Visit note: teaching and cell-culture laboratories

They want a digital orbital shaker with an adjustable roller platform, for swirling liquid in open glassware on the bench. Their present machines hold one flask size each, and the speed on the dial isn't the speed of the tray.

What they need:
- Every vessel gets the same level swirl wherever it stands. Their protocols are written for a 20 mm circle, so that is fixed, within 0.5 mm.
- 50 to 180 rpm, with 1.5 kg of glass and liquid aboard.
- Four 250 ml conical flasks (85 mm across the base) or two 500 ml ones (105 mm), changed over without tools.
- Time and speed are set on the front, with start and stop there too. The display shows the platform's true speed.
- It must not walk along the bench at full load and top speed.
- Bench space, including everything that swings: 340 mm wide and 400 mm deep, not counting the cord. Empty, it is stored under a shelf with 150 mm clear.
- One person carries it: 7 kg at most.
- 230 V mains through the laboratory's own C13 cords, so a C14 inlet. The platform, if it is metal, must be bonded to protective earth.
- Rooms at 5 to 40 °C. Spills are water and buffer, wiped up with 70% ethanol. A flask tipped over on the machine must not wet the mains parts.

Volume is 3,000 a year.

The maker builds laboratory bench equipment. They can support a few plastics moulds but no progressive press tools, and nobody on the assembly line can set shaft centres with gauges.

## Design

**What the swirl asks for**

I size for 2 kg and 40 to 200 rpm, a little beyond the brief at each end. At 200 rpm the platform turns at 20.9 rad/s, so on a 10 mm radius it accelerates at 20.9² × 0.01 = 4.4 m/s². The glassware then pulls sideways with 2 × 4.4 = 8.8 N. That is small for a clamp, but it turns three times a second for hours. The harder problems are keeping the tray from rotating, keeping the machine still, and doing both in 150 mm of height.

**Keeping the tray from turning**

The tray must translate round a circle. Two equal cranks under a plate would do that, except when both throws lie along the line between their centres. There the second crank can start backwards. The plate would also tip about that line. Three cranks in a triangle cure both faults, so I take three, at (0, 22) and (±85, −55) mm from the middle of the orbit, each with a 10 mm throw.

Three cranks only run freely if their centres agree above and below. Bearing blocks bolted one by one to a steel plate would need setting on the line, which the brief rules out. So the lower bearings sit in three wells of one grey iron sand casting, all bored in one set-up. The upper bearings register in three seats, 1.5 mm deep, bored in one set-up in a 3 mm steel moving plate. The casting needs 2° of draft and machining stock on its faces. Its 8 mm plate, about 280 cm² in area, weighs some 1.6 kg, low down where I want it.

Each crank is turned from free-cutting steel. Its journal runs in two 608 bearings with 6 mm spacers between them, and its post carries a third. The load turns with the crank, so the outer rings are pressed in and the inner rings slide on by hand. Suppose one crank took the whole sideways pull of 4.1 kg of platform and load (18 N, 23 mm above the upper journal bearing) and a thrust of 70 N, 10 mm off axis. That is more than the 40 N they weigh, because I estimate that a load near the tray's rear edge levers on the rear crank. On the driven crank, add a belt pull that I estimate at 30 N, 12 mm above the same bearing. Then the 8 mm journal sees (18 × 23 + 70 × 10 + 30 × 12) / 50 = 29 MPa. Trebled for the sharp corner at its collar, that is 87 MPa, against a fatigue strength of about 150 MPa for this steel.

The load stands above the bearings, so it also tries to rock the platform. The two front cranks carry only about a seventh of a central load each, and I estimate that their thrust can reverse within a turn. Each shaft circlip therefore gets a shim, picked at assembly to leave at most 0.05 mm of end play. That is handwork, and I accept it to stop the knocking.

**Turning it**

A motor in line with a crank saves a belt, but a 24 mm motor under the existing bearings would raise the machine from 135 to about 159 mm, over the shelf limit. It would also need four times the torque. I put the motor beside the cranks and drive the rear one through a 3 mm round polyurethane belt. Pitch diameters of 25 and 100 mm give 4 to 1, so the motor runs at 160 to 800 rpm. The belt path is 424 mm and the belt is 400 mm long, so it runs stretched by 6%. Slots in the motor bracket give 3 mm of adjustment each way.

A round belt can slip, so the motor's speed isn't the platform's. A disc with 20 slots on an idle crank is read optically and gives the true speed, at 13 pulses a second even at 40 rpm.

**Holding the machine still**

The empty platform weighs about 2.1 kg, or 21 kg mm at its 10 mm radius. A 12 mm steel sector under the large pulley, of 75 mm outer radius, gives 25 kg mm the other way. No fixed weight suits every load, and this one balances the platform plus about 0.4 kg. With 2 kg aboard, 16 kg mm is left over, which is 7 N at 200 rpm. Against 81 N of total weight, the rubber feet need a friction coefficient of only 0.09.

**Gripping any glassware**

Fixed clips would mean a set for each flask size. Instead, three foam-covered bars slide on two rails, and the rails slide up and down in slots in the tray's side walls. The bar cores are 10 mm aluminium and the rails 6 mm stainless. Star knobs with M4 studs lock everything by hand. The height range is 23 mm, which puts the bars' centres 13.5 to 36.5 mm above the mat.

The tray is 1.5 mm stainless 304, 250 mm square, made on a turret punch and a press brake with no progressive tool. Four embossed dishes, 3.5 mm deep, take its sealed screws, so the rubber mat lies flat over them. Hexagon standoffs join it to the moving plate through the deck. Each is 10 mm across flats and circles on a 10 mm radius, so its corners reach 15.8 mm. The openings narrow to 18 mm in radius, which leaves 2.2 mm.

**Cover, base and wiring**

At 3,000 a year the moulds go to the housing, the base and the control knobs. Housing and base are flame-retardant ABS, with drafted walls of 3 and 2.5 mm. The feet screw through the base's floor into the iron, so on the bench the drive squeezes the plastic there and doesn't bend it. Only when the machine is lifted by its housing or base does the drive hang on the floor. The pulleys and bearing housings are turned aluminium. The bracket, disc and counterweight are laser-cut steel, zinc plated. The panel's overlay and clear pane are die-cut polycarbonate.

Against spills, 8 mm rims stand round the deck openings. A 250 ml flask emptied over the deck's 480 cm² would stand 5 mm deep if none ran off, which is too much for 4 mm rims. At 8 mm they end 1.5 mm below the tray's dishes. A rib of the same height leads water past the inlet, and a hood on the housing, 34 mm long, covers the cord's connector. Necks rise inside the control knobs, and a kerb guards the power supply.

I buy the bearings, brushless motor, 24 V supply, fused C14 inlet, two-pole switch, push encoders, display, belt, star knobs and feet. A flexible silicone-covered strap earths the moving plate past the bearings, tied at both ends so that only its loop flexes.

**Order of assembly**

The drive is built on its casting: lower bearings, cranks, shims and circlips, weighted pulley, speed disc, motor, then belt. The moving plate, already carrying its bearings, standoffs and strap screw, slides onto the three posts and gets its own shims and circlips. The drive then goes into the base, where the switch is already in place. Feet, supply, driver board, inlet and wiring follow. The housing closes over them with its panel complete. Last come the tray, the mat, and the rails with their bars.

**Check against the brief**

- Circle: 20 mm by the cranks' throw, and the same all over the tray, as it can't turn. The 0.5 mm tolerance is to be measured on the first machines, and so is how level the tray stays with a load at its edge.
- Speed: 40 to 200 rpm by the belt ratio; to be tested with the load aboard.
- Load: sized for 2 kg against 1.5 kg, with the cranks below their fatigue strength by the sum above. Running with the load at the tray's edge is to be tested.
- Glassware: two rows of 85 mm flasks and three 19 mm sleeves take 227 of the 247 mm between the walls. Two 105 mm flasks take 210 of the 232 mm between the rails. The room is met, and no tools are needed. The grip at full speed is to be tested.
- Controls and true speed: knobs (turned to set, pressed to start and stop), display and slotted disc are provided. The optical reading of the disc and the control software are to be tested.
- Walking: to be tested, on a wet bench too. The sum above asks for a friction coefficient of only 0.09.
- Swept space: 307 mm wide over the star knobs and 398 mm deep from the housing's front to the rear star knobs, against 340 and 400 mm, met.
- Height: 135 mm to the top of the star knobs, against 150 mm, met.
- Mass: 6.3 kg for the pieces, which leaves 0.7 kg of the 7 kg for wiring and board parts, met.
- Mains and earth: C14 inlet fitted. The earth bond of plate, tray and every bar is to be tested on every machine. Anodised all over, the bars would have no sure contact with it. Their stud threads are therefore cut after anodising, so that stud and rail bond them to the tray. The strap flexes at every turn, so its life must be proved before release.
- Room temperature and ethanol: the ABS under repeated wiping is to be tested. How hot motor and supply get inside the housing in a 40 °C room has yet to be worked out and measured.
- Tipped flask: to be tested before release. The rims stand above what a 250 ml flask can leave on the deck. A full 500 ml flask would stand over 10 mm deep if none ran off, and I can't show that enough leaves by the deck's open sides and back. So the rims must grow to 11 mm and the tray rise by 3 mm, for which the shelf leaves room. The deck isn't watertight, and I don't claim it would survive a flood.
- Line work: the cranks' centres come from bored seats, met. The motor is slid in its slots only to tension the belt, where 3 mm changes the stretch by about 1.4%. Shims are still picked at six circlips.

One weak spot comes from the low build. With the panel 34 mm further back, the front star knobs at their lowest would pass about 7 mm above the control knobs, and words don't remove such a trap. So the panel stands forward, with its control knobs 25 mm in front of the star knobs' sweep. That leaves 2 mm of the brief's depth. Behind the panel the gaps stay small: the star knobs can pass about 8 mm above the ridge, and the tray passes 7 mm above the slope behind it. Fingers must stay in front of the star knobs while it runs, and the instructions have to say so. That doesn't remove this trap either, so it stays open: the housing needs a guard that keeps fingers out, or a form that closes both gaps.

design.py (build123d, millimetres) builds the pieces and their assembly, and ends with product, the parts list, where each made piece names the folder of its shop programs. Its other words: bodies: what moves as one, the first standing still; joins: how the copies of a body hold; joints: a tree, each at 0 in the pose drawn; after: joints that move first; holds_by: the pair that keeps a setting, or hand, or load; stops: copies that meet at the end of a range; loops: pins that close a linkage; couples: gears, screws, belts and cables; followers: pushed along until they touch; springs: their two ends; cables: drawn only; order: each copy with the way it comes from, and how far; show: about six seconds of the product at work; comes_out: pulls right out; along: threaded on before the wire is fixed; in_place: wound, tied or threaded where it sits; carries: the load of its use; yearly: how many are made in a year; spec: the ratings, loads, sizes and flows of such a product; harnesses: wires and cables with their ends, holds and runs, cut to length; tolerances: datums, sizes and fits that matter, by piece. Part 1 of 3:

FILE: design.py
"""Digital orbital shaker with an adjustable roller platform. The origin lies on the bench, under the middle of the orbit."""

import math

from build123d import *


# Housing and base
WIDTH, FRONT, REAR, CORNER = 260, -237, 104, 22
SEAM, DECK, WALL, DRAFT, EDGE_R = 24, 70, 3, 1, 4
SLOPE, PANEL_Y, PANEL_Z = 20, -197.5, 66  # the panel's slope and its middle; its knobs stand 25 in front of the star knobs' sweep
RIDGE, DECK_FRONT = 40, -100  # the ridge, measured up the panel, and the foot of the slope behind it
OPENING_D, RIM_D, RIM_H = 36, 41, 8  # rimmed openings in the deck
DAM_Y, DAM_L, DAM_W = 96, 54, 1.8  # a rib on the deck leads spills past the mains inlet
HOOD_W, HOOD_L = 36, 34  # a hood on the rear wall covers the cord's connector
LIP_W, LIP_H, LIP_PLAY = 1.4, 2.5, 0.2  # locating lip at the seam
BAND_H, NOSE_H, BASE_WALL, BASE_DRAFT = 4.5, 2, 2.5, 12  # the band narrows toward the front
FOOT_H, FOOT_SEAT = 12, 3.4
PAN_W, PAN_FRONT, PAN_REAR, PAN_R = 248, -204, 98, 16  # sunk floor of the base
BASE_FILLET, NOSE_ROOT = BASE_WALL / 2, PAN_FRONT - 1.5  # the base's inside corners, and where its underside starts to rise
FLOOR, SHELF = FOOT_H + BASE_WALL, SEAM - BAND_H
TOWERS = [(s * x, y, z) for x, y, z in ((114, -217, 43), (110, 64, 55)) for s in (-1, 1)]  # where base and housing are screwed together
TOWER_D, TOWER_BORE, BOSS_D, BOSS_H, PILOT = 12.5, 8, 7, 12, 2.8  # for 3.5 tapping screws
BOARD_BOSS_D, BOARD_PILOT, BOARD_HOLE, BOARD_T = 6.4, 2.3, 3.2, 1.6  # for 2.9 tapping screws
PANEL_BOSS_W, PANEL_BOSS_L, PANEL_PILOT, PANEL_PILOT_L, PANEL_HOLE = 4.4, 7.6, 1.8, 8.5, 2.5  # for 2.2 tapping screws
VENT_PITCH, VENT_COUNT, VENT_L, VENT_W = 7, 7, 36, 3  # under the motor
MAINS_TIES, STRAP_TIE, TIE_SPAN = [(113, 30), (113, -70), (111, -145)], (-113, 30), 7  # slot pairs for cable ties
KERB_W, KERB_H, KERB_PLAY, KERB_FRONT = 1.5, 6, 0.3, PAN_FRONT + 2  # locates the power supply and keeps spills from it
POCKET_L, POCKET_W = 40, 26.4  # finger room round the power switch

# Panel: x across and y up the slope, from its middle
OVERLAY_W, OVERLAY_H, OVERLAY_T, OVERLAY_R_TOP, OVERLAY_R_LOW = 243, 66, 0.3, 6, 14
WINDOW_W, WINDOW_H, WINDOW_Y = 119, 23, 4
PANE_W, PANE_H, PANE_T, PANE_R = 125, 29, 1, 1.5  # clear pane under the overlay
KNOB_X, KNOB_Y, LEAN = 84.5, -1.5, SLOPE + 2  # walls on the panel lean more than it slopes, so that they leave the mould
KNOB_D, KNOB_H, KNOB_GAP, KNOB_WALL, KNOB_DRAFT, KNOB_TURN = 29, 11.5, 1, 2, 2, 135
NECK_D, NECK_BORE, NECK_H, NECK_HOLE = 18, 10.4, 5, 19  # a neck rises inside each knob, so that spills run past the shaft
DIMPLE_R, DIMPLE_L, DIMPLE_W = 8.5, 5.5, 3
KNOB_PLAY, RIB_R, RIB_CRUSH = 0.1, 0.5, 0.1  # four crush ribs grip the shaft
KNOB_FILLET = KNOB_WALL / 2  # inside the skirt
BOARD_DEPTH, PANEL_BOARD_W, PANEL_BOARD_H = 12, 212, 33  # the board is centred on the window
PANEL_HOLES = [(s * x, y) for x, y in ((70, 11.5), (101, -11.5)) for s in (-1, 1)]  # from the board's middle
DISPLAY_W, DISPLAY_H, DISPLAY_T, DISPLAY_PINS, DISPLAY_PIN_Y = 126, 29, 8.5, 7, -12.5  # the module behind the window
ENCODER_H, ENCODER_BUSH, ENCODER_SHAFT, ENCODER_FLAT, ENCODER_PUSH = 6.5, 5, 15, 7, 0.5  # 11 mm encoder with a 6 mm D shaft
ENCODER_PINS, ENCODER_LUG = [(-2.5, -7.5), (0, -7.5), (2.5, -7.5), (-2.5, 7), (2.5, 7)], 5.6
DOME_D, DOME_T, DOME_RISE, DOME_SEAT, PIP_D = 10, 0.1, 0.28, 2.2, 1.5  # the encoder's snap dome, and the pip on its shaft that presses it
WHEEL_D, WHEEL_T, WHEEL_Z, DETENTS, DETENT_FLANK = 6.4, 1.6, 4.1, 20, 30  # notched wheel on the encoder's shaft
BALL_D, BALL_Z, BALL_WAY, DETENT_BORE = 1.5, 4.6, 48, 1.6  # the ball that clicks into it from a corner of the body
DETENT_WIRE, DETENT_COILS, DETENT_FREE, DETENT_FITTED = 0.25, 6, 3.5, 2.8  # the ball's spring
NOTCH_R = WHEEL_D / 2 * math.cos(math.radians(DETENT_FLANK + 180 / DETENTS)) / math.cos(math.radians(DETENT_FLANK))
BALL_AT = NOTCH_R + BALL_D / 2 / math.cos(math.radians(DETENT_FLANK))

# Drive
THROW, PHASE = 10, 60  # half the orbit, and where the cranks point
CRANKS = [(0, 22), (-85, -55), (85, -55)]  # driven, with the speed disc, idle
BEARING_BORE, BEARING_D, BEARING_W, SHOULDER_D = 8, 22, 7, 19  # ball bearing 608
JOURNAL_D, SEAT_D, LEAD_IN = 7.99, 21.99, 0.5  # the load turns with the cranks, so the inner rings slide on (g6) and the outer rings are tight (M7)
FRAME_T, FRAME_R, WELL_D, WELL_H, WELL_LIP, CAST_DRAFT = 8, 9, 36, 26, 3, 2
SPACER_D, SPACER_BORE, SPACER_H = 21.8, 8.2, 6  # one spacer between the outer rings, and one between the inner
FRAME_SIDE = [(22, 48), (100, 80), (100, 52), (48, 14), (58, -18), (107, -36), (107, -72), (100, -160), (76, -160), (72, -96), (26, -96), (26, -57)]
FEET = [(s * 88, y) for y in (62, -148) for s in (-1, 1)]
DRIVE_SCREWS = [(-58, -78), (58, -78), (0, -20)]
EARTHS, PAD_D, PAD_H = [(88, -104), (-78, 52), (88, -128)], 12, 12  # bare pads on the drive base, for the earth of inlet, strap and supply
STRAP, STRAP_WAY, STRAP_LEAD, RING_T = (-30, -43), 135, 27, 0.8  # the strap's screw in the moving plate, the way to its tie, and a ring terminal
GUARD_R, GUARD_WAY, GUARD_L, GUARD_T, GUARD_H = 81.5, 22, 24, 6.5, 38  # a wall between the counterweight and the inlet's wires
BORE_GROOVE_D, BORE_GROOVE_W, SHAFT_GROOVE_D, SHAFT_GROOVE_W, SHAFT_TIP = 23, 1.1, 7.6, 0.9, 2  # for circlips DIN 472 22 and DIN 471 8
SHAFT_CLIP_T, SHIM_D, SHIM_T, END_PLAY = 0.8, 14, 0.3, 0.05  # the cranks' thrust reverses at speed, so shims are picked at each circlip to leave this play at most
GROOVE_OFFSET = SHIM_T + SHAFT_CLIP_T + END_PLAY - SHAFT_GROOVE_W  # from the bearing's face
JOURNAL_L = 2 * BEARING_W + SPACER_H
COLLAR_D, COLLAR_H, WEB_D, WEB_T, POST_COLLAR_H = 11.5, 4, 32, 4.5, 7.5
WEB_HOLES = [(-7, -8.5), (-7, 8.5)]
BELT_D, BELT_CENTRES, PULLEY_PITCH, MOTOR_PITCH = 3, 107, 100, 25  # 4 to 1: 160 to 800 rpm give 40 to 200
GROOVE_R, GROOVE_RIM, PULLEY_T, PULLEY_PLAY, POST_HOLE = 1.7, 1, 8, 0.1, 13
WEIGHT_R, WEIGHT_BORE_R, WEIGHT_T, WEIGHT_ARC, WEIGHT_HOLES = 75, 22, 12, 160, [(-32, -24), (-32, 24)]  # 25 kg mm against the platform
DISC_D, DISC_T, DISC_SLOTS, DISC_TRACK, DISC_SLOT_L, DISC_SLOT_W = 62, 1, 20, 25.5, 7, 4
CUP_D, CUP_LIP, CUP_PCD = 42, 1.5, 33
REGISTER_D, REGISTER_H = 22.03, 1.5  # the top bearings stand in the moving plate, in seats that are bored at the wells' centres; H7 when plated
CUP_H = CUP_LIP + BEARING_W - REGISTER_H
PLATE_T, PLATE_R = 3, 8
PLATE_SIDE = [(22, 48), (60, 72), (72, 52), (32, 10), (72, -33), (107, -33), (107, -77), (52, -77), (10, -28)]
STANDOFF_AF, STANDOFF_PITCH = 10, 110
MOTOR_D, MOTOR_L, MOTOR_PCD, MOTOR_BOSS, MOTOR_SHAFT, MOTOR_SHAFT_L, MOTOR_FLAT = 45, 24, 36, 16, 5, 14.5, 2
MOTOR_AT = (0, CRANKS[0][1] - BELT_CENTRES)
BRACKET_L, BRACKET_W, BRACKET_T, POST_X, POST_D, POST_TAP, TENSION = 90, 46, 2, 37, 15, 11, 3
SHEAVE_T, HUB_D, HUB_H = 6, 16, 6  # motor pulley

# Levels of the drive
LOW_BEARING = FLOOR + WELL_LIP
WELL_TOP, CRANK_SEAT = FLOOR + WELL_H, LOW_BEARING + JOURNAL_L
WEB = CRANK_SEAT + COLLAR_H
BELT = WEB + WEB_T
TOP_BEARING = BELT + POST_COLLAR_H
PLATE = TOP_BEARING + BEARING_W - REGISTER_H
PAD_TOP = FLOOR + PAD_H

# Electrics
SUPPLY_AT, SUPPLY_L, SUPPLY_W, SUPPLY_H, SUPPLY_HOLES, TERMINAL_Y, TERMINAL_PITCH = (14, -139), 78, 51, 28, 55, -3.45, 7.62
SWITCH_AT, SWITCH_CUT, SWITCH_PANEL = (60, -220), (19.2, 22), 2  # it rocks from side to side, so that a finger from the front meets one end only
SWITCH_TABS, SWITCH_POLES = {"in": 7, "out": 0}, {"L": 5.5, "N": -5.5}
ROCKER_PIVOT, ROCKER_TILT, SWITCH_FLOOR = 1, 10, -11.3  # inside the power switch
BLADE_PIVOT, BLADE_TILT, BLADE_L, BLADE_W, BLADE_T = -9, 15, 15.6, 5.6, 0.5  # each pole's blade see-saws on the edge of its middle tab
TANG, TANG_PITCH, PEG_D = 0.6, 3.4, 1  # two tangs keep the blade on that edge, and a peg in its fork forces the contact open
STEM_D, STEM_L, STEM_BORE, PLUNGER_D, PLUNGER_L = 4.4, 8, 2.6, 2.5, 4.5  # a plunger in each of the rocker's two stems presses the blade over centre
ROCKER_WIRE, ROCKER_SPRING_D, ROCKER_COILS, ROCKER_FREE = 0.25, 2.3, 10, 9  # the plunger's spring
PEG_R = (ROCKER_PIVOT - BLADE_PIVOT) * math.sin(math.radians(BLADE_TILT)) / math.sin(math.radians(ROCKER_TILT + BLADE_TILT))
PLUNGER_NOSE = ((ROCKER_PIVOT - BLADE_PIVOT) * math.cos(math.radians(BLADE_TILT)) - BLADE_T - PLUNGER_D / 2) / math.cos(math.radians(ROCKER_TILT + BLADE_TILT))
ROCKER_FITTED = PLUNGER_NOSE + PLUNGER_D / 2 - PLUNGER_L
INLET_X, INLET_Z, INLET_CUT, INLET_PINS = 86, 44, (27.5, 32), {"L": (-7, 3), "N": (7, 3), "PE": (0, 7)}  # IEC 60320 C14, looking into it
UPSTAND_W, UPSTAND_TOP, UPSTAND_FACE, UPSTAND_LEAN = 42, 64, REAR - 0.5, 3
GUSSET = [(PAN_REAR - 15, FLOOR - 1), (PAN_REAR - 3, FLOOR - 1), (PAN_REAR - 1, SHELF + 0.5), (UPSTAND_FACE - 2, SHELF + 1.5), (UPSTAND_FACE - 2, UPSTAND_TOP - 4), (UPSTAND_FACE - 4.5, UPSTAND_TOP - 4), (PAN_REAR - 14, SHELF + 1.5)]  # seen from the side
GUSSET_PITCH, GUSSET_T, GUSSET_DRAFT, GUSSET_FILLET = 35, 2.4, 0.6, BASE_WALL / 4
DRIVER_AT, DRIVER_W, DRIVER_H, DRIVER_Z = (-82, -108), 68, 64, 36.5
DRIVER_HOLES = [(-29, 27), (-29, -27), (29, -27), (29, 2)]

# Platform
TRAY, TRAY_Z, TRAY_T, TRAY_BEND, TRAY_SIDE, TRAY_LIP, TRAY_R = 250, 83, 1.5, 1.5, 49, 12, 5
TRAY_RELIEF, LIP_GAP = 4, 0.5
TRAY_EDGE_R = 0.3  # the cut edges are brushed round when the tray is polished
DISH_D, DISH_H, SEAL_T = 14, 3.5, 1  # embossed dishes take the tray's sealed screws below the mat
RAIL_D, RAIL_Y, RAIL_H, RAIL_TAP, RAIL_CHAMFER = 6, 119, 40, 10, 0.1
SLOT_W, SLOT_LOW, SLOT_TOP = 4.2, 12, RAIL_H - 0.1  # the studs stand at the slots' upper ends
TRAY_INSIDE, RAIL_PLAY = TRAY - 2 * TRAY_T, 0.2
RAIL_L = TRAY_INSIDE - 2 * RAIL_PLAY  # the rails slide freely until the knobs draw the walls onto their ends
RAIL_Z, STANDOFF_H = TRAY_Z + RAIL_H, TRAY_Z - DISH_H - PLATE - PLATE_T
BAR_PITCH, CORE_D, CORE_L, CORE_CHAMFER, CROSS_HOLE = 72, 10, 255, 0.5, 6.2
SLEEVE_D, SLEEVE_BORE, SLEEVE_L = 19, 9, 225
MAT, MAT_T, MAT_R = 243, 2, 4
STAR_D, STAR_LOBES, STAR_T, STAR_HUB, STAR_HUB_H, STUD_L, STUD_PITCH = 24, 7, 9, 12, 9.5, 10, 0.7  # M4 stud
M3_CLEAR, M3_SINK, M4_CORE, M4_CLEAR = 3.4, 6.8, 3.3, 4.5

UP, DOWN = (Align.CENTER, Align.CENTER, Align.MIN), (Align.CENTER, Align.CENTER, Align.MAX)
PANEL = Plane(Location((0, PANEL_Y, PANEL_Z), (SLOPE, 0, 0)))
BOARD_FACE = PANEL.location * Pos(0, WINDOW_Y, -BOARD_DEPTH)
KNOBS = [(-KNOB_X, KNOB_Y), (KNOB_X, KNOB_Y)]
ENCODERS = [(x, y - WINDOW_Y) for x, y in KNOBS]
DETENT = Pos(0, 0, BALL_Z) * Rot(0, 0, BALL_WAY) * Rot(0, 90, 0)  # in the encoder; z runs outward along the ball's bore
POLES = [(0, y) for y in SWITCH_POLES.values()]
STANDOFFS = [(sx * STANDOFF_PITCH / 2, sy * STANDOFF_PITCH / 2) for sy in (-1, 1) for sx in (-1, 1)]
POSTS = [(-POST_X, MOTOR_AT[1]), (POST_X, MOTOR_AT[1])]
SUPPLY_SCREWS = [(SUPPLY_AT[0] + s * SUPPLY_HOLES / 2, SUPPLY_AT[1]) for s in (-1, 1)]
DRIVER_BOSSES = [(DRIVER_AT[0] + x, DRIVER_AT[1] + y) for x, y in DRIVER_HOLES]


def polar(r, angle):
    return r * math.cos(math.radians(angle)), r * math.sin(math.radians(angle))


CUP_HOLES = [polar(CUP_PCD / 2, a) for a in (90, 210, 330)]
MOTOR_HOLES = [polar(MOTOR_PCD / 2, a) for a in (90, 210, 330)]
CUP_SCREWS = [(x + dx, y + dy) for x, y in CRANKS for dx, dy in CUP_HOLES]
PLATE_TIE = Pos(STRAP) * Rot(0, 0, STRAP_WAY) * Pos(STRAP_LEAD, 0)


def symmetric(side, radius):
    """A rounded outline from the corners of its right side."""
    with BuildSketch() as outline:
        Polygon(*side[::-1], *[(-x, y) for x, y in side], align=None)
        fillet(outline.vertices(), radius)
    return outline.sketch


def plan(inset):
    """The outline of housing and base at their seam."""
    with BuildSketch() as outline:
        with Locations((0, (FRONT + REAR) / 2)):
            RectangleRounded(WIDTH - 2 * inset, REAR - FRONT - 2 * inset, CORNER - inset)
    return outline.sketch


def overlay_outline(margin=0):
    with BuildSketch() as outline:
        Rectangle(OVERLAY_W + 2 * margin, OVERLAY_H + 2 * margin)
        fillet(outline.vertices().group_by(Axis.Y)[0], OVERLAY_R_LOW + margin)
        fillet(outline.vertices().group_by(Axis.Y)[-1], OVERLAY_R_TOP + margin)
    return outline.sketch


def housing_form(inset):
    """The solid form of the housing, or of the room inside it."""
    toe, ridge = (PANEL.from_local_coords((0, y, 0)) for y in (-2 * RIDGE, RIDGE))
    with BuildPart() as form:
        with BuildSketch(Plane.XY.offset(SEAM)):
            add(plan(inset))
        extrude(amount=ridge.Z - SEAM + 1, taper=DRAFT)
        with BuildSketch(Plane.YZ) as side:
            Polygon((toe.Y, 0), (2 * REAR, 0), (2 * REAR, DECK), (DECK_FRONT, DECK), (ridge.Y, ridge.Z), (toe.Y, toe.Z), align=None)
            fillet(side.vertices().filter_by_position(Axis.X, ridge.Y - 1, DECK_FRONT + 1), EDGE_R + 1)
            if inset:
                offset(amount=-inset, kind=Kind.INTERSECTION)
        extrude(amount=WIDTH, both=True, mode=Mode.INTERSECT)
        walls = [f for f in form.faces() if abs(f.normal_at().Z) < 0.1]
        fillet([e for f in walls for e in f.edges() if e.bounding_box().min.Z > SEAM + 1], EDGE_R - inset)
    return form.part


def housing_outside():
    """The housing's form with the rims on its deck and the recesses and necks of its panel."""
    with BuildPart() as outside:
        add(housing_form(0))
        with BuildSketch(Plane.XY.offset(DECK)):
            with Locations(*STANDOFFS):
                Circle(RIM_D / 2)
            with Locations((INLET_X, DAM_Y)):
                SlotOverall(DAM_L, DAM_W)
        extrude(amount=RIM_H, taper=DRAFT)
        with BuildSketch(PANEL):
            add(overlay_outline(0.4))
        extrude(amount=-OVERLAY_T, taper=SLOPE + 5, mode=Mode.SUBTRACT)
        with BuildSketch(PANEL.offset(-OVERLAY_T)):
            with Locations((0, WINDOW_Y)):
                RectangleRounded(PANE_W + 1.4, PANE_H + 1.4, PANE_R + 0.5)
        extrude(amount=-PANE_T, taper=SLOPE + 5, mode=Mode.SUBTRACT)
        with BuildSketch(PANEL.offset(-OVERLAY_T)):
            with Locations(*KNOBS):
                Circle(NECK_D / 2)
        extrude(amount=OVERLAY_T + NECK_H, taper=LEAN)
    return outside.part


def upstand_notch():
    """The room for the inlet's upstand in the rear wall; its sides lean, as the mould's halves shut along them."""
    with BuildPart() as notch:
        with BuildSketch(Plane.XY.offset(SEAM)):
            with Locations((INLET_X, REAR)):
                Rectangle(UPSTAND_W + 2 * LIP_PLAY, 6 * WALL)
        extrude(amount=UPSTAND_TOP - SEAM + LIP_PLAY, taper=UPSTAND_LEAN)
    return notch.part


def make_housing(drilled=True):
    with BuildPart() as housing:
        add(housing_outside())
        add(housing_form(WALL), mode=Mode.SUBTRACT)
        with BuildSketch(Plane.XY.offset(SEAM)):  # rebate for the base's lip
            add(plan(WALL - LIP_W - LIP_PLAY))
        extrude(amount=LIP_H + LIP_PLAY, taper=DRAFT, mode=Mode.SUBTRACT)
        with BuildSketch(Plane.XY.offset(DECK - WALL - 1)):
            with Locations(*STANDOFFS):
                Circle(OPENING_D / 2 + 0.2)
        extrude(amount=WALL + RIM_H + 2, taper=DRAFT, mode=Mode.SUBTRACT)
        add(upstand_notch(), mode=Mode.SUBTRACT)
        with BuildSketch(Plane.XY.offset(UPSTAND_TOP + LIP_PLAY)):  # hood; the mould reaches its underside through the notch
            with Locations((INLET_X, REAR - 2)):
                Rectangle(HOOD_W, HOOD_L + 2, align=(Align.CENTER, Align.MIN))
        extrude(amount=WALL, taper=DRAFT)
        for x, y, z in TOWERS:
            with Locations((x, y, z)):
                Cone(BOSS_D / 2, BOSS_D / 2 + 0.15, BOSS_H + 2, align=UP)
                Cone(PILOT / 2 + 0.05, PILOT / 2 - 0.06, BOSS_H, align=UP, mode=Mode.SUBTRACT)
        for x, y in PANEL_HOLES:  # the board's bosses are moulded solid along the pull, behind the overlay, and drilled square to the panel
            with BuildSketch(Plane((BOARD_FACE * Pos(x, y - 2.2, -2)).position)):
                SlotOverall(PANEL_BOSS_L, PANEL_BOSS_W, rotation=90)
            add(split(extrude(amount=BOARD_DEPTH + 1, taper=-DRAFT / 2, mode=Mode.PRIVATE), Plane(BOARD_FACE), mode=Mode.PRIVATE))
        if drilled:
            with Locations(BOARD_FACE), Locations(*PANEL_HOLES):
                Cylinder(PANEL_PILOT / 2, PANEL_PILOT_L, align=UP, mode=Mode.SUBTRACT)
                with Locations((0, 0, PANEL_PILOT_L)):
                    Cone(PANEL_PILOT / 2, 0, 0.55, align=UP, mode=Mode.SUBTRACT)
        with BuildSketch(PANEL.offset(NECK_H)):
            with Locations(*KNOBS):
                Circle(NECK_BORE / 2)
        extrude(amount=-NECK_H - WALL - 0.1, taper=-LEAN, mode=Mode.SUBTRACT)
        with BuildSketch(PANEL):
            with Locations((0, WINDOW_Y)):
                RectangleRounded(WINDOW_W + 1, WINDOW_H + 1, 1)
        extrude(amount=-WALL - 0.1, taper=-LEAN, mode=Mode.SUBTRACT)
    return housing.part


def base_form(inset):
    """The solid form of the base under the seam, or of the room inside it."""
    with BuildPart() as form:
        with BuildSketch(Plane.XY.offset(SEAM)):
            add(plan(inset and WALL))
        extrude(amount=inset - BAND_H, taper=BASE_DRAFT)
        if inset:
            fillet(form.edges().group_by(Axis.Z)[0], BASE_FILLET)
        with BuildSketch(Plane.YZ):  # the underside rises toward the front
            with Locations((0, inset)):
                Polygon((NOSE_ROOT, SHELF), (FRONT, SEAM - NOSE_H), (FRONT, SHELF), align=None)
        extrude(amount=WIDTH, both=True, mode=Mode.SUBTRACT)
        with BuildSketch(Plane.XY.offset(SHELF + inset)):
            with Locations((0, (PAN_FRONT + PAN_REAR) / 2)):
                RectangleRounded(PAN_W - 2 * inset, PAN_REAR - PAN_FRONT - 2 * inset, PAN_R - inset)
        extrude(amount=FOOT_H - SHELF, taper=BASE_DRAFT)
        shelf = form.faces().filter_by(Plane.XY).sort_by(Axis.Z)[1]
        fillet(shelf.inner_wires()[0].edges(), BASE_FILLET + inset)
        fillet(form.edges().group_by(Axis.Z)[0], BASE_FILLET + BASE_WALL - inset)
    return form.part


def base_pockets():
    """The hollows of the towers and board bosses and the pocket of the power switch, open from below."""
    with BuildPart() as pockets:
        for x, y, z in TOWERS:
            with Locations((x, y, z - BASE_WALL)):
                Cone(TOWER_BORE / 2 + 0.8, TOWER_BORE / 2, z - FOOT_H, align=DOWN)
        with Locations((0, 0, FOOT_H)), Locations(*DRIVER_BOSSES):
            Cone(2, 1.75, DRIVER_Z - FOOT_H - 10, align=UP)
        with BuildSketch(Plane.XY.offset(SEAM)):
            with Locations(SWITCH_AT):
                RectangleRounded(POCKET_L, POCKET_W, 3)
        extrude(amount=-BAND_H, taper=-2 * DRAFT)
        fillet(pockets.edges(Select.LAST).group_by(Axis.Z)[-1], SWITCH_PANEL / 2)
    return pockets.part


def make_base():
    with BuildPart() as base:
        add(base_form(0))
        add(base_form(BASE_WALL), mode=Mode.SUBTRACT)
        with BuildSketch(Plane.XY.offset(SEAM)):  # locating lip
            add(plan(WALL - LIP_W))
        extrude(amount=LIP_H, taper=DRAFT)
        with BuildSketch(Plane.XY.offset(SEAM)):
            add(plan(WALL))
        extrude(amount=LIP_H, taper=-DRAFT, mode=Mode.SUBTRACT)
        with BuildSketch(Plane.YZ.offset(INLET_X)) as section:  # upstand for the inlet, with a round root on the shelf
            back, ledge = UPSTAND_FACE - WALL - 0.2, SHELF + BASE_WALL
            Polygon((back - 1.5, ledge), (UPSTAND_FACE - 1, SHELF + 1), (UPSTAND_FACE, SEAM), (UPSTAND_FACE, UPSTAND_TOP), (back + 0.4, UPSTAND_TOP), (back, ledge), align=None)
            fillet(section.vertices().sort_by_distance((back, ledge))[0], BASE_FILLET)
        upstand = extrude(amount=UPSTAND_W, both=True, mode=Mode.PRIVATE)
        with BuildSketch(Plane.XZ.offset(-REAR)):
            with Locations((INLET_X, SHELF)):
                Trapezoid(UPSTAND_W + 0.5, UPSTAND_TOP - SHELF, 90 - UPSTAND_LEAN, align=(Align.CENTER, Align.MIN))
        add(upstand & extrude(amount=2 * WALL, mode=Mode.PRIVATE))
        with BuildSketch(Plane.YZ.offset(INLET_X)):  # its two gussets, with round roots
            Polygon(*GUSSET, align=None)
        flank = extrude(amount=UPSTAND_W, both=True, mode=Mode.PRIVATE)
        with BuildSketch(Plane.XZ.offset(-REAR)):
            with Locations((INLET_X, FOOT_H)), GridLocations(GUSSET_PITCH, 0, 2, 1):
                Trapezoid(GUSSET_T, UPSTAND_TOP - FOOT_H, 90 - GUSSET_DRAFT, align=(Align.CENTER, Align.MIN))
        add(flank & extrude(amount=UPSTAND_W, mode=Mode.PRIVATE))
        fillet(base.edges(Select.NEW), GUSSET_FILLET)
        with Locations((INLET_X, UPSTAND_FACE, INLET_Z)):
            Box(INLET_CUT[0], 4 * WALL, INLET_CUT[1], mode=Mode.SUBTRACT)
        for x, y, z in TOWERS:
            root = SEAM - NOSE_H if y < PAN_FRONT else FOOT_H + 1
            with Locations((x, y, z)):
                Cone(TOWER_D / 2 + (z - root) / 55, TOWER_D / 2, z - root, align=DOWN)
                Hole(2, BASE_WALL + 1)
        with Locations((0, 0, DRIVER_Z)), Locations(*DRIVER_BOSSES):
            Cone(BOARD_BOSS_D / 2 + 0.4, BOARD_BOSS_D / 2, DRIVER_Z - FLOOR + 1, align=DOWN)
            Cone(BOARD_PILOT / 2 - 0.05, BOARD_PILOT / 2 + 0.05, 11, align=DOWN, mode=Mode.SUBTRACT)
        with BuildSketch(Plane.XY.offset(SEAM - NOSE_H)):  # roof of the switch's pocket
            with Locations(SWITCH_AT):
                RectangleRounded(POCKET_L + 2 * SWITCH_PANEL, POCKET_W + 2 * SWITCH_PANEL, 3 + SWITCH_PANEL)
        extrude(amount=NOSE_H + SWITCH_PANEL, taper=DRAFT)
        add(base_pockets(), mode=Mode.SUBTRACT)
        with BuildSketch(Plane.XY.offset(FLOOR - 0.5)):  # kerb round the power supply; the pan's wall closes its front
            for margin, mode in ((KERB_PLAY + KERB_W, Mode.ADD), (KERB_PLAY, Mode.SUBTRACT)):
                with Locations((SUPPLY_AT[0], KERB_FRONT)):
                    Rectangle(SUPPLY_L + 2 * margin, SUPPLY_AT[1] + SUPPLY_W / 2 + margin - KERB_FRONT, align=(Align.CENTER, Align.MIN), mode=mode)
        extrude(amount=KERB_H + 0.5, taper=DRAFT)
        with BuildSketch(Plane.XY.offset(FOOT_H)):
            with Locations(*FEET, *DRIVE_SCREWS):
                Circle(M4_CLEAR / 2)
            with Locations(*SUPPLY_SCREWS):
                Circle(M3_CLEAR / 2)
            with Locations(MOTOR_AT), GridLocations(VENT_PITCH, 0, VENT_COUNT, 1):
                SlotOverall(VENT_L, VENT_W, rotation=90)
            with Locations(*MAINS_TIES, STRAP_TIE), GridLocations(TIE_SPAN, 0, 2, 1):
                SlotOverall(6, 2, rotation=90)
        extrude(amount=BASE_WALL, taper=-DRAFT, mode=Mode.SUBTRACT)
        with Locations((*SWITCH_AT, SEAM)):
            Box(SWITCH_CUT[0] + 0.2, SWITCH_CUT[1], SWITCH_PANEL, align=UP, mode=Mode.SUBTRACT)
    return base.part


def make_overlay():
    with BuildPart() as overlay:
        with BuildSketch():
            add(overlay_outline())
            with Locations(*KNOBS):
                Circle(NECK_HOLE / 2, mode=Mode.SUBTRACT)
            with Locations((0, WINDOW_Y)):
                RectangleRounded(WINDOW_W, WINDOW_H, 0.5, mode=Mode.SUBTRACT)
        extrude(amount=OVERLAY_T)
    return overlay.part


def make_window():
    with BuildPart() as window:
        with BuildSketch():
            RectangleRounded(PANE_W, PANE_H, PANE_R)
        extrude(amount=PANE_T)
    return window.part


def knob_outside():
    with BuildPart() as outside:
        with BuildSketch(Plane.XY.offset(KNOB_GAP)):
            Circle(KNOB_D / 2)
        extrude(amount=KNOB_H - KNOB_GAP, taper=KNOB_DRAFT)
        fillet(outside.edges().sort_by(Axis.Z)[-1], 1)
        with BuildSketch(Plane.XY.offset(KNOB_H)):
            with Locations((0, DIMPLE_R)):
                SlotOverall(DIMPLE_L, DIMPLE_W, rotation=90)
        extrude(amount=-0.4, taper=20, mode=Mode.SUBTRACT)
    return outside.part


def make_control_knob():
    """z = 0 is the panel's face."""
    ceiling, grip = KNOB_H - KNOB_WALL, ENCODER_FLAT - 0.5
    with BuildPart() as knob:
        add(knob_outside())
        with BuildSketch(Plane.XY.offset(KNOB_GAP)):
            Circle(KNOB_D / 2 - KNOB_WALL)
        extrude(amount=ceiling - KNOB_GAP, taper=KNOB_DRAFT, mode=Mode.SUBTRACT)
        fillet(knob.edges(Select.LAST).sort_by(Axis.Z)[-1], KNOB_FILLET)
        with BuildSketch(Plane.XY.offset(ceiling)):
            Circle(4.5)
        extrude(amount=-grip, taper=1)
        with BuildSketch(Plane.XY.offset(ceiling)):  # for the encoder's 6 mm D shaft, 4.5 across its flat
            Circle(3 + KNOB_PLAY)
            with Locations((0, 1.5 + KNOB_PLAY)):
                Rectangle(7, 3, align=(Align.CENTER, Align.MIN), mode=Mode.SUBTRACT)
            rib = RIB_R - RIB_CRUSH
            with Locations(*[polar(3 + rib, a) for a in (0, 180, 270)], (0, 1.5 + rib)):
                Circle(RIB_R, mode=Mode.SUBTRACT)
        extrude(amount=-grip, mode=Mode.SUBTRACT)
        with Locations((0, 0, ceiling - grip)):  # lead-in
            Cone(3.5, 3.2, 1, align=UP, mode=Mode.SUBTRACT)
    return knob.part


def drive_base_casting(stock=0):
    """The drive base before its holes; stock lies on its underside and on the tops."""
    with BuildPart() as casting:
        with BuildSketch(Plane.XY.offset(-stock)):
            add(symmetric(FRAME_SIDE, FRAME_R))
        extrude(amount=FRAME_T + stock, taper=CAST_DRAFT)
        with BuildSketch(Plane.XY.offset(FRAME_T)):
            with Locations(*CRANKS):
                Circle(WELL_D / 2)
            with Locations(*POSTS):
                Circle(POST_D / 2)
        extrude(amount=WELL_H - FRAME_T + stock, taper=CAST_DRAFT)
        with BuildSketch(Plane.XY.offset(FRAME_T)):
            with Locations(*EARTHS):
                Circle(PAD_D / 2)
        extrude(amount=PAD_H - FRAME_T + stock, taper=CAST_DRAFT)
        with BuildSketch(Plane.XY.offset(FRAME_T)):
            with Locations(CRANKS[0]), PolarLocations(GUARD_R, 1, GUARD_WAY):
                SlotOverall(GUARD_L, GUARD_T, rotation=90)
        extrude(amount=GUARD_H - FRAME_T, taper=CAST_DRAFT)
        fillet([e for f in casting.faces().filter_by(Plane.XY).sort_by(Axis.Z)[1:2] for w in f.inner_wires() for e in w.edges()], 3)
    return casting.part


def make_drive_base():
    with BuildPart() as frame:
        add(drive_base_casting())
        with Locations((0, 0, WELL_H)):
            with Locations(*CRANKS):
                CounterBoreHole(SHOULDER_D / 2, SEAT_D / 2, WELL_H - WELL_LIP)
                Cone(SEAT_D / 2, SEAT_D / 2 + LEAD_IN, LEAD_IN, align=DOWN, mode=Mode.SUBTRACT)
            with Locations(*POSTS):
                Hole(2, POST_TAP)
                Hole(M4_CORE / 2, POST_TAP + 3)
        with Locations((0, 0, WELL_LIP + JOURNAL_L)), Locations(*CRANKS):
            Cylinder(BORE_GROOVE_D / 2, BORE_GROOVE_W, align=UP, mode=Mode.SUBTRACT)
        with Locations((0, 0, PAD_H)), Locations(*FEET, *DRIVE_SCREWS, *EARTHS):
            Hole(2, PAD_H)
    return frame.part


def make_bearing_spacer():
    with BuildPart() as spacer:
        Cylinder(SPACER_D / 2, SPACER_H, align=UP)
        Cylinder(SHOULDER_D / 2, SPACER_H, align=UP, mode=Mode.SUBTRACT)
    return spacer.part


def make_journal_spacer():
    with BuildPart() as spacer:
        Cylinder(COLLAR_D / 2, SPACER_H, align=UP)
        Hole(SPACER_BORE / 2)
    return spacer.part


def spindle(collar, seat):
    """A crank's journal or post, standing on the web: collar, bearing seat, circlip groove and tip."""
    with BuildPart() as pin:
        Cylinder(COLLAR_D / 2, collar, align=UP)
        Cylinder(JOURNAL_D / 2, collar + seat + SHAFT_TIP, align=UP)
        chamfer(pin.edges().sort_by(Axis.Z)[-1], 0.3)
        with BuildSketch(Plane.XY.offset(collar + seat + GROOVE_OFFSET)):
            Circle(JOURNAL_D)
            Circle(SHAFT_GROOVE_D / 2, mode=Mode.SUBTRACT)
        extrude(amount=SHAFT_GROOVE_W, mode=Mode.SUBTRACT)
    return pin.part


def make_crank():
    """z = 0 is the web's underside; the post stands at +x."""
    journal, post = spindle(COLLAR_H, JOURNAL_L), spindle(POST_COLLAR_H, BEARING_W)
    with BuildPart() as crank:
        Cylinder(WEB_D / 2 - PULLEY_PLAY / 2, WEB_T, align=UP)
        with Locations((0, 0, WEB_T)), Locations(*WEB_HOLES):
            Hole(1.5)
        add(journal, rotation=(180, 0, 0))
        with Locations((THROW, 0, WEB_T)):
            add(post)
    return crank.part


def sheave(pitch, thickness, level):
    """A pulley's rim with its round groove."""
    middle = (pitch - BELT_D) / 2 + GROOVE_R
    with BuildPart() as rim:
        with BuildSketch(Plane.XZ):
            Rectangle(pitch / 2 + GROOVE_RIM, thickness, align=Align.MIN)
            with Locations((middle + BELT_D, level)):
                SlotCenterToCenter(2 * BELT_D, 2 * GROOVE_R, mode=Mode.SUBTRACT)
        revolve(axis=Axis.Z)
    return rim.part


def make_large_pulley():
    with BuildPart() as pulley:
        add(sheave(PULLEY_PITCH, PULLEY_T, WEB_T))
        Cylinder(WEB_D / 2, WEB_T, align=UP, mode=Mode.SUBTRACT)  # centres it on the crank's web
        with Locations((0, 0, PULLEY_T)):
            with Locations((THROW, 0)):
                Hole(POST_HOLE / 2)
            with Locations(*WEB_HOLES):
                CounterSinkHole(M3_CLEAR / 2, M3_SINK / 2, counter_sink_angle=90)
            with Locations(*WEIGHT_HOLES):
                Hole(M4_CLEAR / 2)
    return pulley.part


def make_motor_pulley():
    with BuildPart() as pulley:
        add(sheave(MOTOR_PITCH, SHEAVE_T, SHEAVE_T / 2))
        Cylinder(HUB_D / 2, SHEAVE_T + HUB_H, align=UP)
        Hole(MOTOR_SHAFT / 2)
        with Locations((0, 0, SHEAVE_T + HUB_H / 2)):
            Cylinder(1.5, HUB_D, rotation=(0, 90, 0), align=UP, mode=Mode.SUBTRACT)
    return pulley.part


def make_counterweight():
    with BuildPart() as weight:
        with BuildSketch() as sector:
            Circle(WEIGHT_R)
            Circle(WEIGHT_BORE_R, mode=Mode.SUBTRACT)
            Polygon((0, 0), *[polar(2 * WEIGHT_R, 180 + k * WEIGHT_ARC / 2) for k in (-1, 0, 1)], align=None, mode=Mode.INTERSECT)
            fillet(sector.vertices().filter_by(lambda v: abs(v.Y) > 1), 4)
            with Locations(*WEIGHT_HOLES):
                Circle(2, mode=Mode.SUBTRACT)
        extrude(amount=WEIGHT_T)
    return weight.part


def make_speed_disc():
    with BuildPart() as disc:
        with BuildSketch():
            Circle(DISC_D / 2)
            with PolarLocations(DISC_TRACK, DISC_SLOTS):
                SlotOverall(DISC_SLOT_L, DISC_SLOT_W, mode=Mode.SUBTRACT)
            with Locations((THROW, 0)):
                Circle(POST_HOLE / 2, mode=Mode.SUBTRACT)
            with Locations(*WEB_HOLES):
                Circle(M3_CLEAR / 2, mode=Mode.SUBTRACT)
        extrude(amount=DISC_T)
    return disc.part


def make_bearing_housing():
    with BuildPart() as cup:
        Cylinder(CUP_D / 2, CUP_H, align=UP)
        with Locations((0, 0, CUP_H)):
            CounterBoreHole(SHOULDER_D / 2, SEAT_D / 2, CUP_H - CUP_LIP)
            Cone(SEAT_D / 2, SEAT_D / 2 + LEAD_IN, LEAD_IN, align=DOWN, mode=Mode.SUBTRACT)
            with Locations(*CUP_HOLES):
                Hole(2)
    return cup.part


def plate_blank():
    with BuildSketch() as blank:
        add(symmetric(PLATE_SIDE, PLATE_R))
        with Locations(*CRANKS):
            Circle(SHOULDER_D / 2, mode=Mode.SUBTRACT)
        with Locations(*CUP_SCREWS, *STANDOFFS):
            Circle(M4_CLEAR / 2, mode=Mode.SUBTRACT)
        with Locations(PLATE_TIE), GridLocations(0, TIE_SPAN, 1, 2):
            SlotOverall(6, PLATE_T, mode=Mode.SUBTRACT)
    return blank.face()


def make_moving_plate():
    with BuildPart() as plate:
        extrude(plate_blank(), PLATE_T, dir=(0, 0, 1))
        with Locations(*CRANKS):
            Cylinder(REGISTER_D / 2, REGISTER_H, align=UP, mode=Mode.SUBTRACT)
        with Locations(STRAP):
            Hole(1.5)
    return plate.part


def make_standoff():
    with BuildPart() as standoff:
        with BuildSketch():
            RegularPolygon(STANDOFF_AF / 2, 6, major_radius=False)
            Circle(2, mode=Mode.SUBTRACT)
        extrude(amount=STANDOFF_H)
    return standoff.part


def make_motor_bracket():
    with BuildPart() as bracket:
        with BuildSketch():
            RectangleRounded(BRACKET_L, BRACKET_W, 8)
            Circle(MOTOR_BOSS / 2 + 0.25, mode=Mode.SUBTRACT)
            with Locations(*MOTOR_HOLES):
                Circle(M3_CLEAR / 2, mode=Mode.SUBTRACT)
            with GridLocations(2 * POST_X, 0, 2, 1):
                SlotCenterToCenter(2 * TENSION, M4_CLEAR, rotation=90, mode=Mode.SUBTRACT)
        extrude(amount=BRACKET_T)
    return bracket.part


def circuit_board(width, height, holes, hole_d):
    with BuildPart() as board:
        with BuildSketch():
            RectangleRounded(width, height, 2)
            with Locations(*holes):
                Circle(hole_d / 2, mode=Mode.SUBTRACT)
        extrude(amount=BOARD_T)
    return board.part


def make_driver_board():
    return circuit_board(DRIVER_W, DRIVER_H, DRIVER_HOLES, BOARD_HOLE)


def make_panel_board():
    with BuildPart() as board:
        add(circuit_board(PANEL_BOARD_W, PANEL_BOARD_H, PANEL_HOLES, PANEL_HOLE))
        with BuildSketch():
            with Locations(*ENCODERS):
                with Locations(*ENCODER_PINS):
                    Circle(0.5)
                with GridLocations(2 * ENCODER_LUG, 0, 2, 1):
                    SlotOverall(2.8, 1.5, rotation=90)
            with Locations((0, DISPLAY_PIN_Y)), GridLocations(2.54, 0, DISPLAY_PINS, 1):
                Circle(0.5)
        extrude(amount=BOARD_T, mode=Mode.SUBTRACT)
    return board.part


def channel(plane, height):
    """The folded section of the tray across one of its two directions."""
    with BuildSketch(plane) as section:
        for inset, mode in ((0, Mode.ADD), (TRAY_T, Mode.SUBTRACT)):
            with Locations((0, inset)):
                RectangleRounded(TRAY - 2 * inset, 2 * height, TRAY_BEND + TRAY_T - inset, align=(Align.CENTER, Align.MIN), mode=mode)
        Rectangle(TRAY, height, align=(Align.CENTER, Align.MIN), mode=Mode.INTERSECT)
    return section.sketch


def make_tray():
    with BuildPart() as tray:
        extrude(channel(Plane.XZ, TRAY_SIDE), TRAY / 2, both=True)
        fillet(tray.edges().filter_by(Axis.X).group_by(Axis.Z)[-1], TRAY_R)
        with GridLocations(0, TRAY, 1, 2):  # corner reliefs
            Box(TRAY, 2 * TRAY_RELIEF, TRAY_RELIEF, align=UP, mode=Mode.SUBTRACT)
        extrude(channel(Plane.YZ, TRAY_LIP), TRAY / 2 - TRAY_RELIEF, both=True)
        with Locations((0, 0, TRAY_LIP)), GridLocations(0, TRAY - TRAY_T, 1, 2):  # above the reliefs the lips reach the walls
            Box(TRAY_INSIDE - 2 * LIP_GAP, TRAY_T, TRAY_LIP - TRAY_RELIEF, align=DOWN)
        with BuildSketch(Plane.YZ):
            with Locations((0, (SLOT_LOW + SLOT_TOP) / 2)), GridLocations(2 * RAIL_Y, 0, 2, 1):
                SlotCenterToCenter(SLOT_TOP - SLOT_LOW, SLOT_W, rotation=90)
        extrude(amount=TRAY, both=True, mode=Mode.SUBTRACT)
        sides = [face for plane in (Plane.YZ, Plane.XZ) for face in tray.faces().filter_by(plane).sort_by(SortBy.AREA)[-4:]]  # both faces of the walls and lips
        fillet([e for face in sides for e in face.edges() if e.center().Z > TRAY_RELIEF - 0.1], TRAY_EDGE_R)
        for level, mode in ((0, Mode.ADD), (TRAY_T, Mode.SUBTRACT)):
            with Locations((0, 0, level)), Locations(*STANDOFFS):
                Cone(DISH_D / 2, DISH_D / 2 + DISH_H, DISH_H, align=DOWN, mode=mode)
        with Locations(*STANDOFFS):
            Hole(M4_CLEAR / 2)
    return tray.part


def make_mat():
    with BuildPart() as mat:
        with BuildSketch():
            RectangleRounded(MAT, MAT, MAT_R)
        extrude(amount=MAT_T)
    return mat.part


def make_rail():
    with BuildPart() as rail:
        Cylinder(RAIL_D / 2, RAIL_L)
        chamfer(rail.edges().filter_by(GeomType.CIRCLE), RAIL_CHAMFER)
        with Locations(*rail.faces().filter_by(Plane.XY)):
            Hole(2, RAIL_TAP)
            Hole(M4_CORE / 2, RAIL_TAP + 3)
    return rail.part


def make_bar_core():
    with BuildPart() as core:
        Cylinder(CORE_D / 2, CORE_L)
        chamfer(core.edges().filter_by(GeomType.CIRCLE), CORE_CHAMFER)
        with Locations(*core.faces().filter_by(Plane.XY)):
            Hole(2, CORE_L / 2 - RAIL_Y)
        with Locations((0, 0, -RAIL_Y), (0, 0, RAIL_Y)):
            Cylinder(CROSS_HOLE / 2, 2 * CORE_D, rotation=(0, 90, 0), mode=Mode.SUBTRACT)
    return core.part


def make_sleeve():
    with BuildPart() as sleeve:
        Cylinder(SLEEVE_D / 2, SLEEVE_L)
        Hole(SLEEVE_BORE / 2)  # stretched on the core
    return sleeve.part


# Bought parts


def make_star_knob():
    with BuildPart() as knob:
        with BuildSketch(Plane.XY.offset(STAR_HUB_H)) as star:
            Circle(STAR_D / 2)
            with PolarLocations(STAR_D / 2 + 1.6, STAR_LOBES, start_angle=-90):
                Circle(3.4, mode=Mode.SUBTRACT)
            fillet(star.vertices().filter_by(lambda v: Vector(v).length > STAR_D / 2 - 0.01), 2)
        extrude(amount=STAR_T)
        fillet(knob.faces().filter_by(Plane.XY).edges(), 0.6)
        with Locations((0, 0, STAR_HUB_H + STAR_T)):
            Cone(6.5, 7.5, 0.6, align=DOWN, mode=Mode.SUBTRACT)
        Cylinder(STAR_HUB / 2, STAR_HUB_H, align=UP)
        fillet(knob.edges().sort_by(Axis.Z)[0], 0.5)
        Cylinder(2, STAR_HUB_H, align=UP, mode=Mode.SUBTRACT)
    return knob.part


def make_star_stud():
    with BuildPart() as stud:
        with Locations((0, 0, STAR_HUB_H)):
            Cylinder(2, STAR_HUB_H + STUD_L, align=DOWN)
        chamfer(stud.edges().sort_by(Axis.Z)[0], 0.4)
    return stud.part


def make_pan_screw(d, length, point=0):
    head, high = {2.2: (4.2, 1.8), 2.9: (5.5, 2.4), 3: (5.6, 2.4), 3.5: (6.6, 2.9), 4: (8, 3.1)}[d]
    with BuildPart() as screw:
        Cylinder(head / 2, high, align=UP)
        fillet(screw.edges().sort_by(Axis.Z)[-1], high / 2)
        Cylinder(d / 2, length, align=DOWN)
        chamfer(screw.edges().sort_by(Axis.Z)[0], d * (0.4 if point else 0.12))
        with Locations((0, 0, high)), PolarLocations(0, 2, angular_range=180):
            Box(head / 2, d / 4, high, mode=Mode.SUBTRACT)
    return screw.part


def make_countersunk_screw(d, length):
    with BuildPart() as screw:
        Cylinder(d / 2, length, align=DOWN)
        Cone(d / 2, 1.12 * d, 0.62 * d, align=DOWN)
        with BuildSketch():
            RegularPolygon(d / 3, 6, major_radius=False)
        extrude(amount=-0.4 * d, mode=Mode.SUBTRACT)
    return screw.part


def make_button_screw(d, length):
    with BuildPart() as screw:
        Cylinder(0.95 * d, 0.55 * d, align=UP)
        fillet(screw.edges().sort_by(Axis.Z)[-1], 0.47 * d)
        Cylinder(d / 2, length, align=DOWN)
        chamfer(screw.edges().sort_by(Axis.Z)[0], 0.12 * d)
        with BuildSketch(Plane.XY.offset(0.55 * d)):
            RegularPolygon(1.25, 6, major_radius=False)
        extrude(amount=-0.35 * d, mode=Mode.SUBTRACT)
    return screw.part

def make_set_screw():
    with BuildPart() as screw:
        Cylinder(1.5, 5, align=DOWN)
        chamfer(screw.edges().sort_by(Axis.Z)[0], 0.35)
        with BuildSketch():
            RegularPolygon(0.75, 6, major_radius=False)
        extrude(amount=-2, mode=Mode.SUBTRACT)
    return screw.part


def make_ring(bore, outside, thickness):
    with BuildPart() as ring:
        Cylinder(outside / 2, thickness, align=UP)
        Hole(bore / 2)
    return ring.part


def make_lock_washer(d, bore, thickness):
    with BuildPart() as washer:
        with BuildSketch():
            Circle(d)
            Circle(bore / 2, mode=Mode.SUBTRACT)
            with PolarLocations(d, 11):
                Rectangle(0.45 * d, thickness, mode=Mode.SUBTRACT)
        extrude(amount=thickness)
    return washer.part


def make_spring_washer(bore, outside, thickness):
    """Pressed flat."""
    with BuildPart() as washer:
        add(make_ring(bore, outside, thickness))
        Box(outside, thickness / 2, thickness, align=(Align.MIN, Align.CENTER, Align.MIN), mode=Mode.SUBTRACT)
    return washer.part


def make_bearing_outer():
    with BuildPart() as ring:
        add(make_ring(13, BEARING_D, BEARING_W))
        chamfer(ring.edges().filter_by(GeomType.CIRCLE).group_by(SortBy.RADIUS)[-1], 0.3)
        with Locations((0, 0, 0), (0, 0, BEARING_W)):
            Cylinder(SHOULDER_D / 2, 0.6, mode=Mode.SUBTRACT)  # the seals lie below the faces
    return ring.part


def make_circlip(bore, outside, thickness, gap, lug_r, lug_d):
    with BuildPart() as clip:
        with BuildSketch():
            Circle(outside / 2)
            Circle(bore / 2, mode=Mode.SUBTRACT)
            across = (gap + lug_d) / 2
            with Locations((0, -math.sqrt(lug_r**2 - across**2))), GridLocations(2 * across, 0, 2, 1):
                Circle(lug_d / 2)
                Circle(lug_d / 4, mode=Mode.SUBTRACT)
            Rectangle(gap + 0.2, outside, align=(Align.CENTER, Align.MAX), mode=Mode.SUBTRACT)
        extrude(amount=thickness)
    return clip.part


def make_belt():
    """Round the motor pulley at the origin and the large pulley at +y."""
    lean = math.degrees(math.asin((PULLEY_PITCH - MOTOR_PITCH) / 2 / BELT_CENTRES))
    (x1, y1), (x2, y2) = polar(MOTOR_PITCH / 2, -lean), polar(PULLEY_PITCH / 2, -lean)
    y2 += BELT_CENTRES
    with BuildPart() as belt:
        with BuildLine() as path:
            run = Line((x1, y1), (x2, y2))
            ThreePointArc((x2, y2), (0, BELT_CENTRES + PULLEY_PITCH / 2), (-x2, y2))
            Line((-x2, y2), (-x1, y1))
            ThreePointArc((-x1, y1), (0, -MOTOR_PITCH / 2), (x1, y1))
        with BuildSketch(Plane(run @ 0, z_dir=run % 0)):
            Circle(BELT_D / 2)
        sweep(path=path.wire())
    return belt.part


def make_motor():
    with BuildPart() as motor:
        Cylinder(MOTOR_D / 2, MOTOR_L, align=DOWN)
        chamfer(motor.edges().filter_by(GeomType.CIRCLE), 0.8)
        with Locations(*MOTOR_HOLES):
            Hole(1.5, 5)
        Cylinder(MOTOR_BOSS / 2, BRACKET_T, align=UP)
        Hole(MOTOR_SHAFT / 2 + 0.02, MOTOR_L - 2)
    return motor.part


def make_motor_shaft():
    with BuildPart() as shaft:
        with Locations((0, 0, MOTOR_SHAFT_L)):
            Cylinder(MOTOR_SHAFT / 2 - 0.01, MOTOR_SHAFT_L + MOTOR_L - 2.1, align=DOWN)
            with Locations((MOTOR_FLAT + 1, 0)):
                Box(2, MOTOR_SHAFT, 10, align=DOWN, mode=Mode.SUBTRACT)
    return shaft.part


def make_foot():
    with BuildPart() as foot:
        Cone(8.5, 10, FOOT_H, align=UP)
        fillet(foot.edges().sort_by(Axis.Z)[0], 1.2)
        Cylinder(4.5, FOOT_H - FOOT_SEAT, align=UP, mode=Mode.SUBTRACT)
        Hole(2.15)
        with Locations((0, 0, FOOT_H - FOOT_SEAT)):
            Cylinder(5.3, 1, align=UP, mode=Mode.SUBTRACT)  # for its moulded-in washer
    return foot.part


def make_power_supply():
    """Its terminals lie at +x: live, neutral, earth, minus and plus, from -y on."""
    with BuildPart() as supply:
        Box(SUPPLY_L, SUPPLY_W, SUPPLY_H, align=UP)
        with Locations((SUPPLY_L / 2, TERMINAL_Y, 15)):
            with GridLocations(0, TERMINAL_PITCH, 1, 5):
                Box(28, TERMINAL_PITCH - 1.5, SUPPLY_H, align=UP, mode=Mode.SUBTRACT)
            with Locations((0, 0, 8)):
                Box(28, 2 * SUPPLY_W, SUPPLY_H, align=UP, mode=Mode.SUBTRACT)
            with Locations((-7, 0)), GridLocations(0, TERMINAL_PITCH, 1, 5):
                Cylinder(2.7, 2.5, align=UP)
        with Locations((-7, 0, SUPPLY_H)), GridLocations(8, 8, 6, 4):
            Hole(2.5, 1)
        with GridLocations(SUPPLY_HOLES, 0, 2, 1):  # a screw may enter 2 at most
            Hole(1.5, 2.5)
    return supply.part


def c13_outline(play):
    with BuildSketch() as outline:
        with Locations((0, 5)):
            Rectangle(24.6 - play, 16.6 - play)
        chamfer(outline.vertices().group_by(Axis.Y)[-1], 5)
    return outline.sketch


def make_inlet():
    with BuildPart() as inlet:
        with BuildSketch():
            RectangleRounded(31, 36, 2)
        extrude(amount=3)
        with BuildSketch():
            RectangleRounded(INLET_CUT[0] - 0.4, INLET_CUT[1] - 0.4, 2.3)
        extrude(amount=-24)
        with BuildSketch(Plane.XY.offset(3)):
            add(c13_outline(0))
        extrude(amount=-16.5, mode=Mode.SUBTRACT)
        with Locations(*INLET_PINS.values()):
            with Locations((0, 0, 1.5)):
                Box(2, 4, 15.5, align=DOWN)
            with Locations((0, 0, -24)):
                Box(0.8, 6.3, 8, align=DOWN)
        with BuildSketch(Plane.XZ):  # snaps
            Polygon((INLET_CUT[0] / 2 - 0.5, -3.1), (INLET_CUT[0] / 2 - 0.5, -10), (INLET_CUT[0] / 2 + 0.8, -3.1), align=None)
            mirror(about=Plane.YZ)
        extrude(amount=4, both=True)
        with BuildSketch(Plane.XY.offset(3)):  # fuse drawer
            with Locations((0, -10.2)):
                Rectangle(24, 8)
                Rectangle(23, 7, mode=Mode.SUBTRACT)
        extrude(amount=-1.5, mode=Mode.SUBTRACT)
    return inlet.part


def make_cord_connector():
    """IEC 60320 C13, in the inlet's coordinates."""
    with BuildPart() as plug:
        with BuildSketch(Plane.XY.offset(-13.5)):
            add(c13_outline(0.6))
        extrude(amount=18)
        with Locations((0, 5, 4.5)):
            Box(28, 20, 26, align=UP)
            fillet(plug.edges(Select.LAST).filter_by(Axis.Z), 4)
            Cone(8, 5, 44, align=UP)
        with Locations((0, 0, 2)), Locations(*INLET_PINS.values()):
            Box(1.96, 4.2, 15.5, align=DOWN, mode=Mode.SUBTRACT)
    return plug.part


def make_switch():
    length, width = SWITCH_CUT
    with BuildPart() as switch:
        Box(21, 24, 2, align=UP)
        Box(length - 0.3, width - 0.3, 12.5, align=DOWN)
        with BuildSketch(Plane.XZ):  # snaps
            Polygon((length / 2 - 0.2, -SWITCH_PANEL), (length / 2 - 0.2, -8), (length / 2 + 0.55, -SWITCH_PANEL), align=None)
            mirror(about=Plane.YZ)
        extrude(amount=4.5, both=True)
        with Locations((0, 0, SWITCH_FLOOR)):
            Box(length - 2.3, width - 1.7, 15, align=UP, mode=Mode.SUBTRACT)
        with BuildSketch(*[Plane.XZ.offset(y) for y in SWITCH_POLES.values()]):
            Polygon((-0.6, SWITCH_FLOOR), (0.6, SWITCH_FLOOR), (0, BLADE_PIVOT), align=None)  # the middle tab's edge
            with Locations((0, BLADE_PIVOT)):
                with PolarLocations(SWITCH_TABS["in"] + 0.5, 1, BLADE_TILT), Locations((0, BLADE_T)):  # the fixed contact, over the blade's end
                    Rectangle(3.2, 1, align=(Align.CENTER, Align.MIN))
                with PolarLocations(SWITCH_TABS["in"] + 0.5, 1, -BLADE_TILT):  # the blade's rest when off
                    Rectangle(3.2, 1, align=(Align.CENTER, Align.MAX))
        extrude(amount=BLADE_W / 2, both=True)
        with Locations((0, 0, BLADE_PIVOT)), Locations(*POLES), GridLocations(0, TANG_PITCH, 1, 2):
            Box(TANG, TANG, 4 * BLADE_T)
        with Locations((0, 0, ROCKER_PIVOT)):
            Cylinder(0.65, width - 0.8, rotation=(90, 0, 0), mode=Mode.SUBTRACT)
        with Locations((0, 0, -12.5)), Locations(*[(x, y) for x in SWITCH_TABS.values() for y in SWITCH_POLES.values()]):
            Box(0.8, 4.8, 7.5, align=DOWN)
    return switch.part
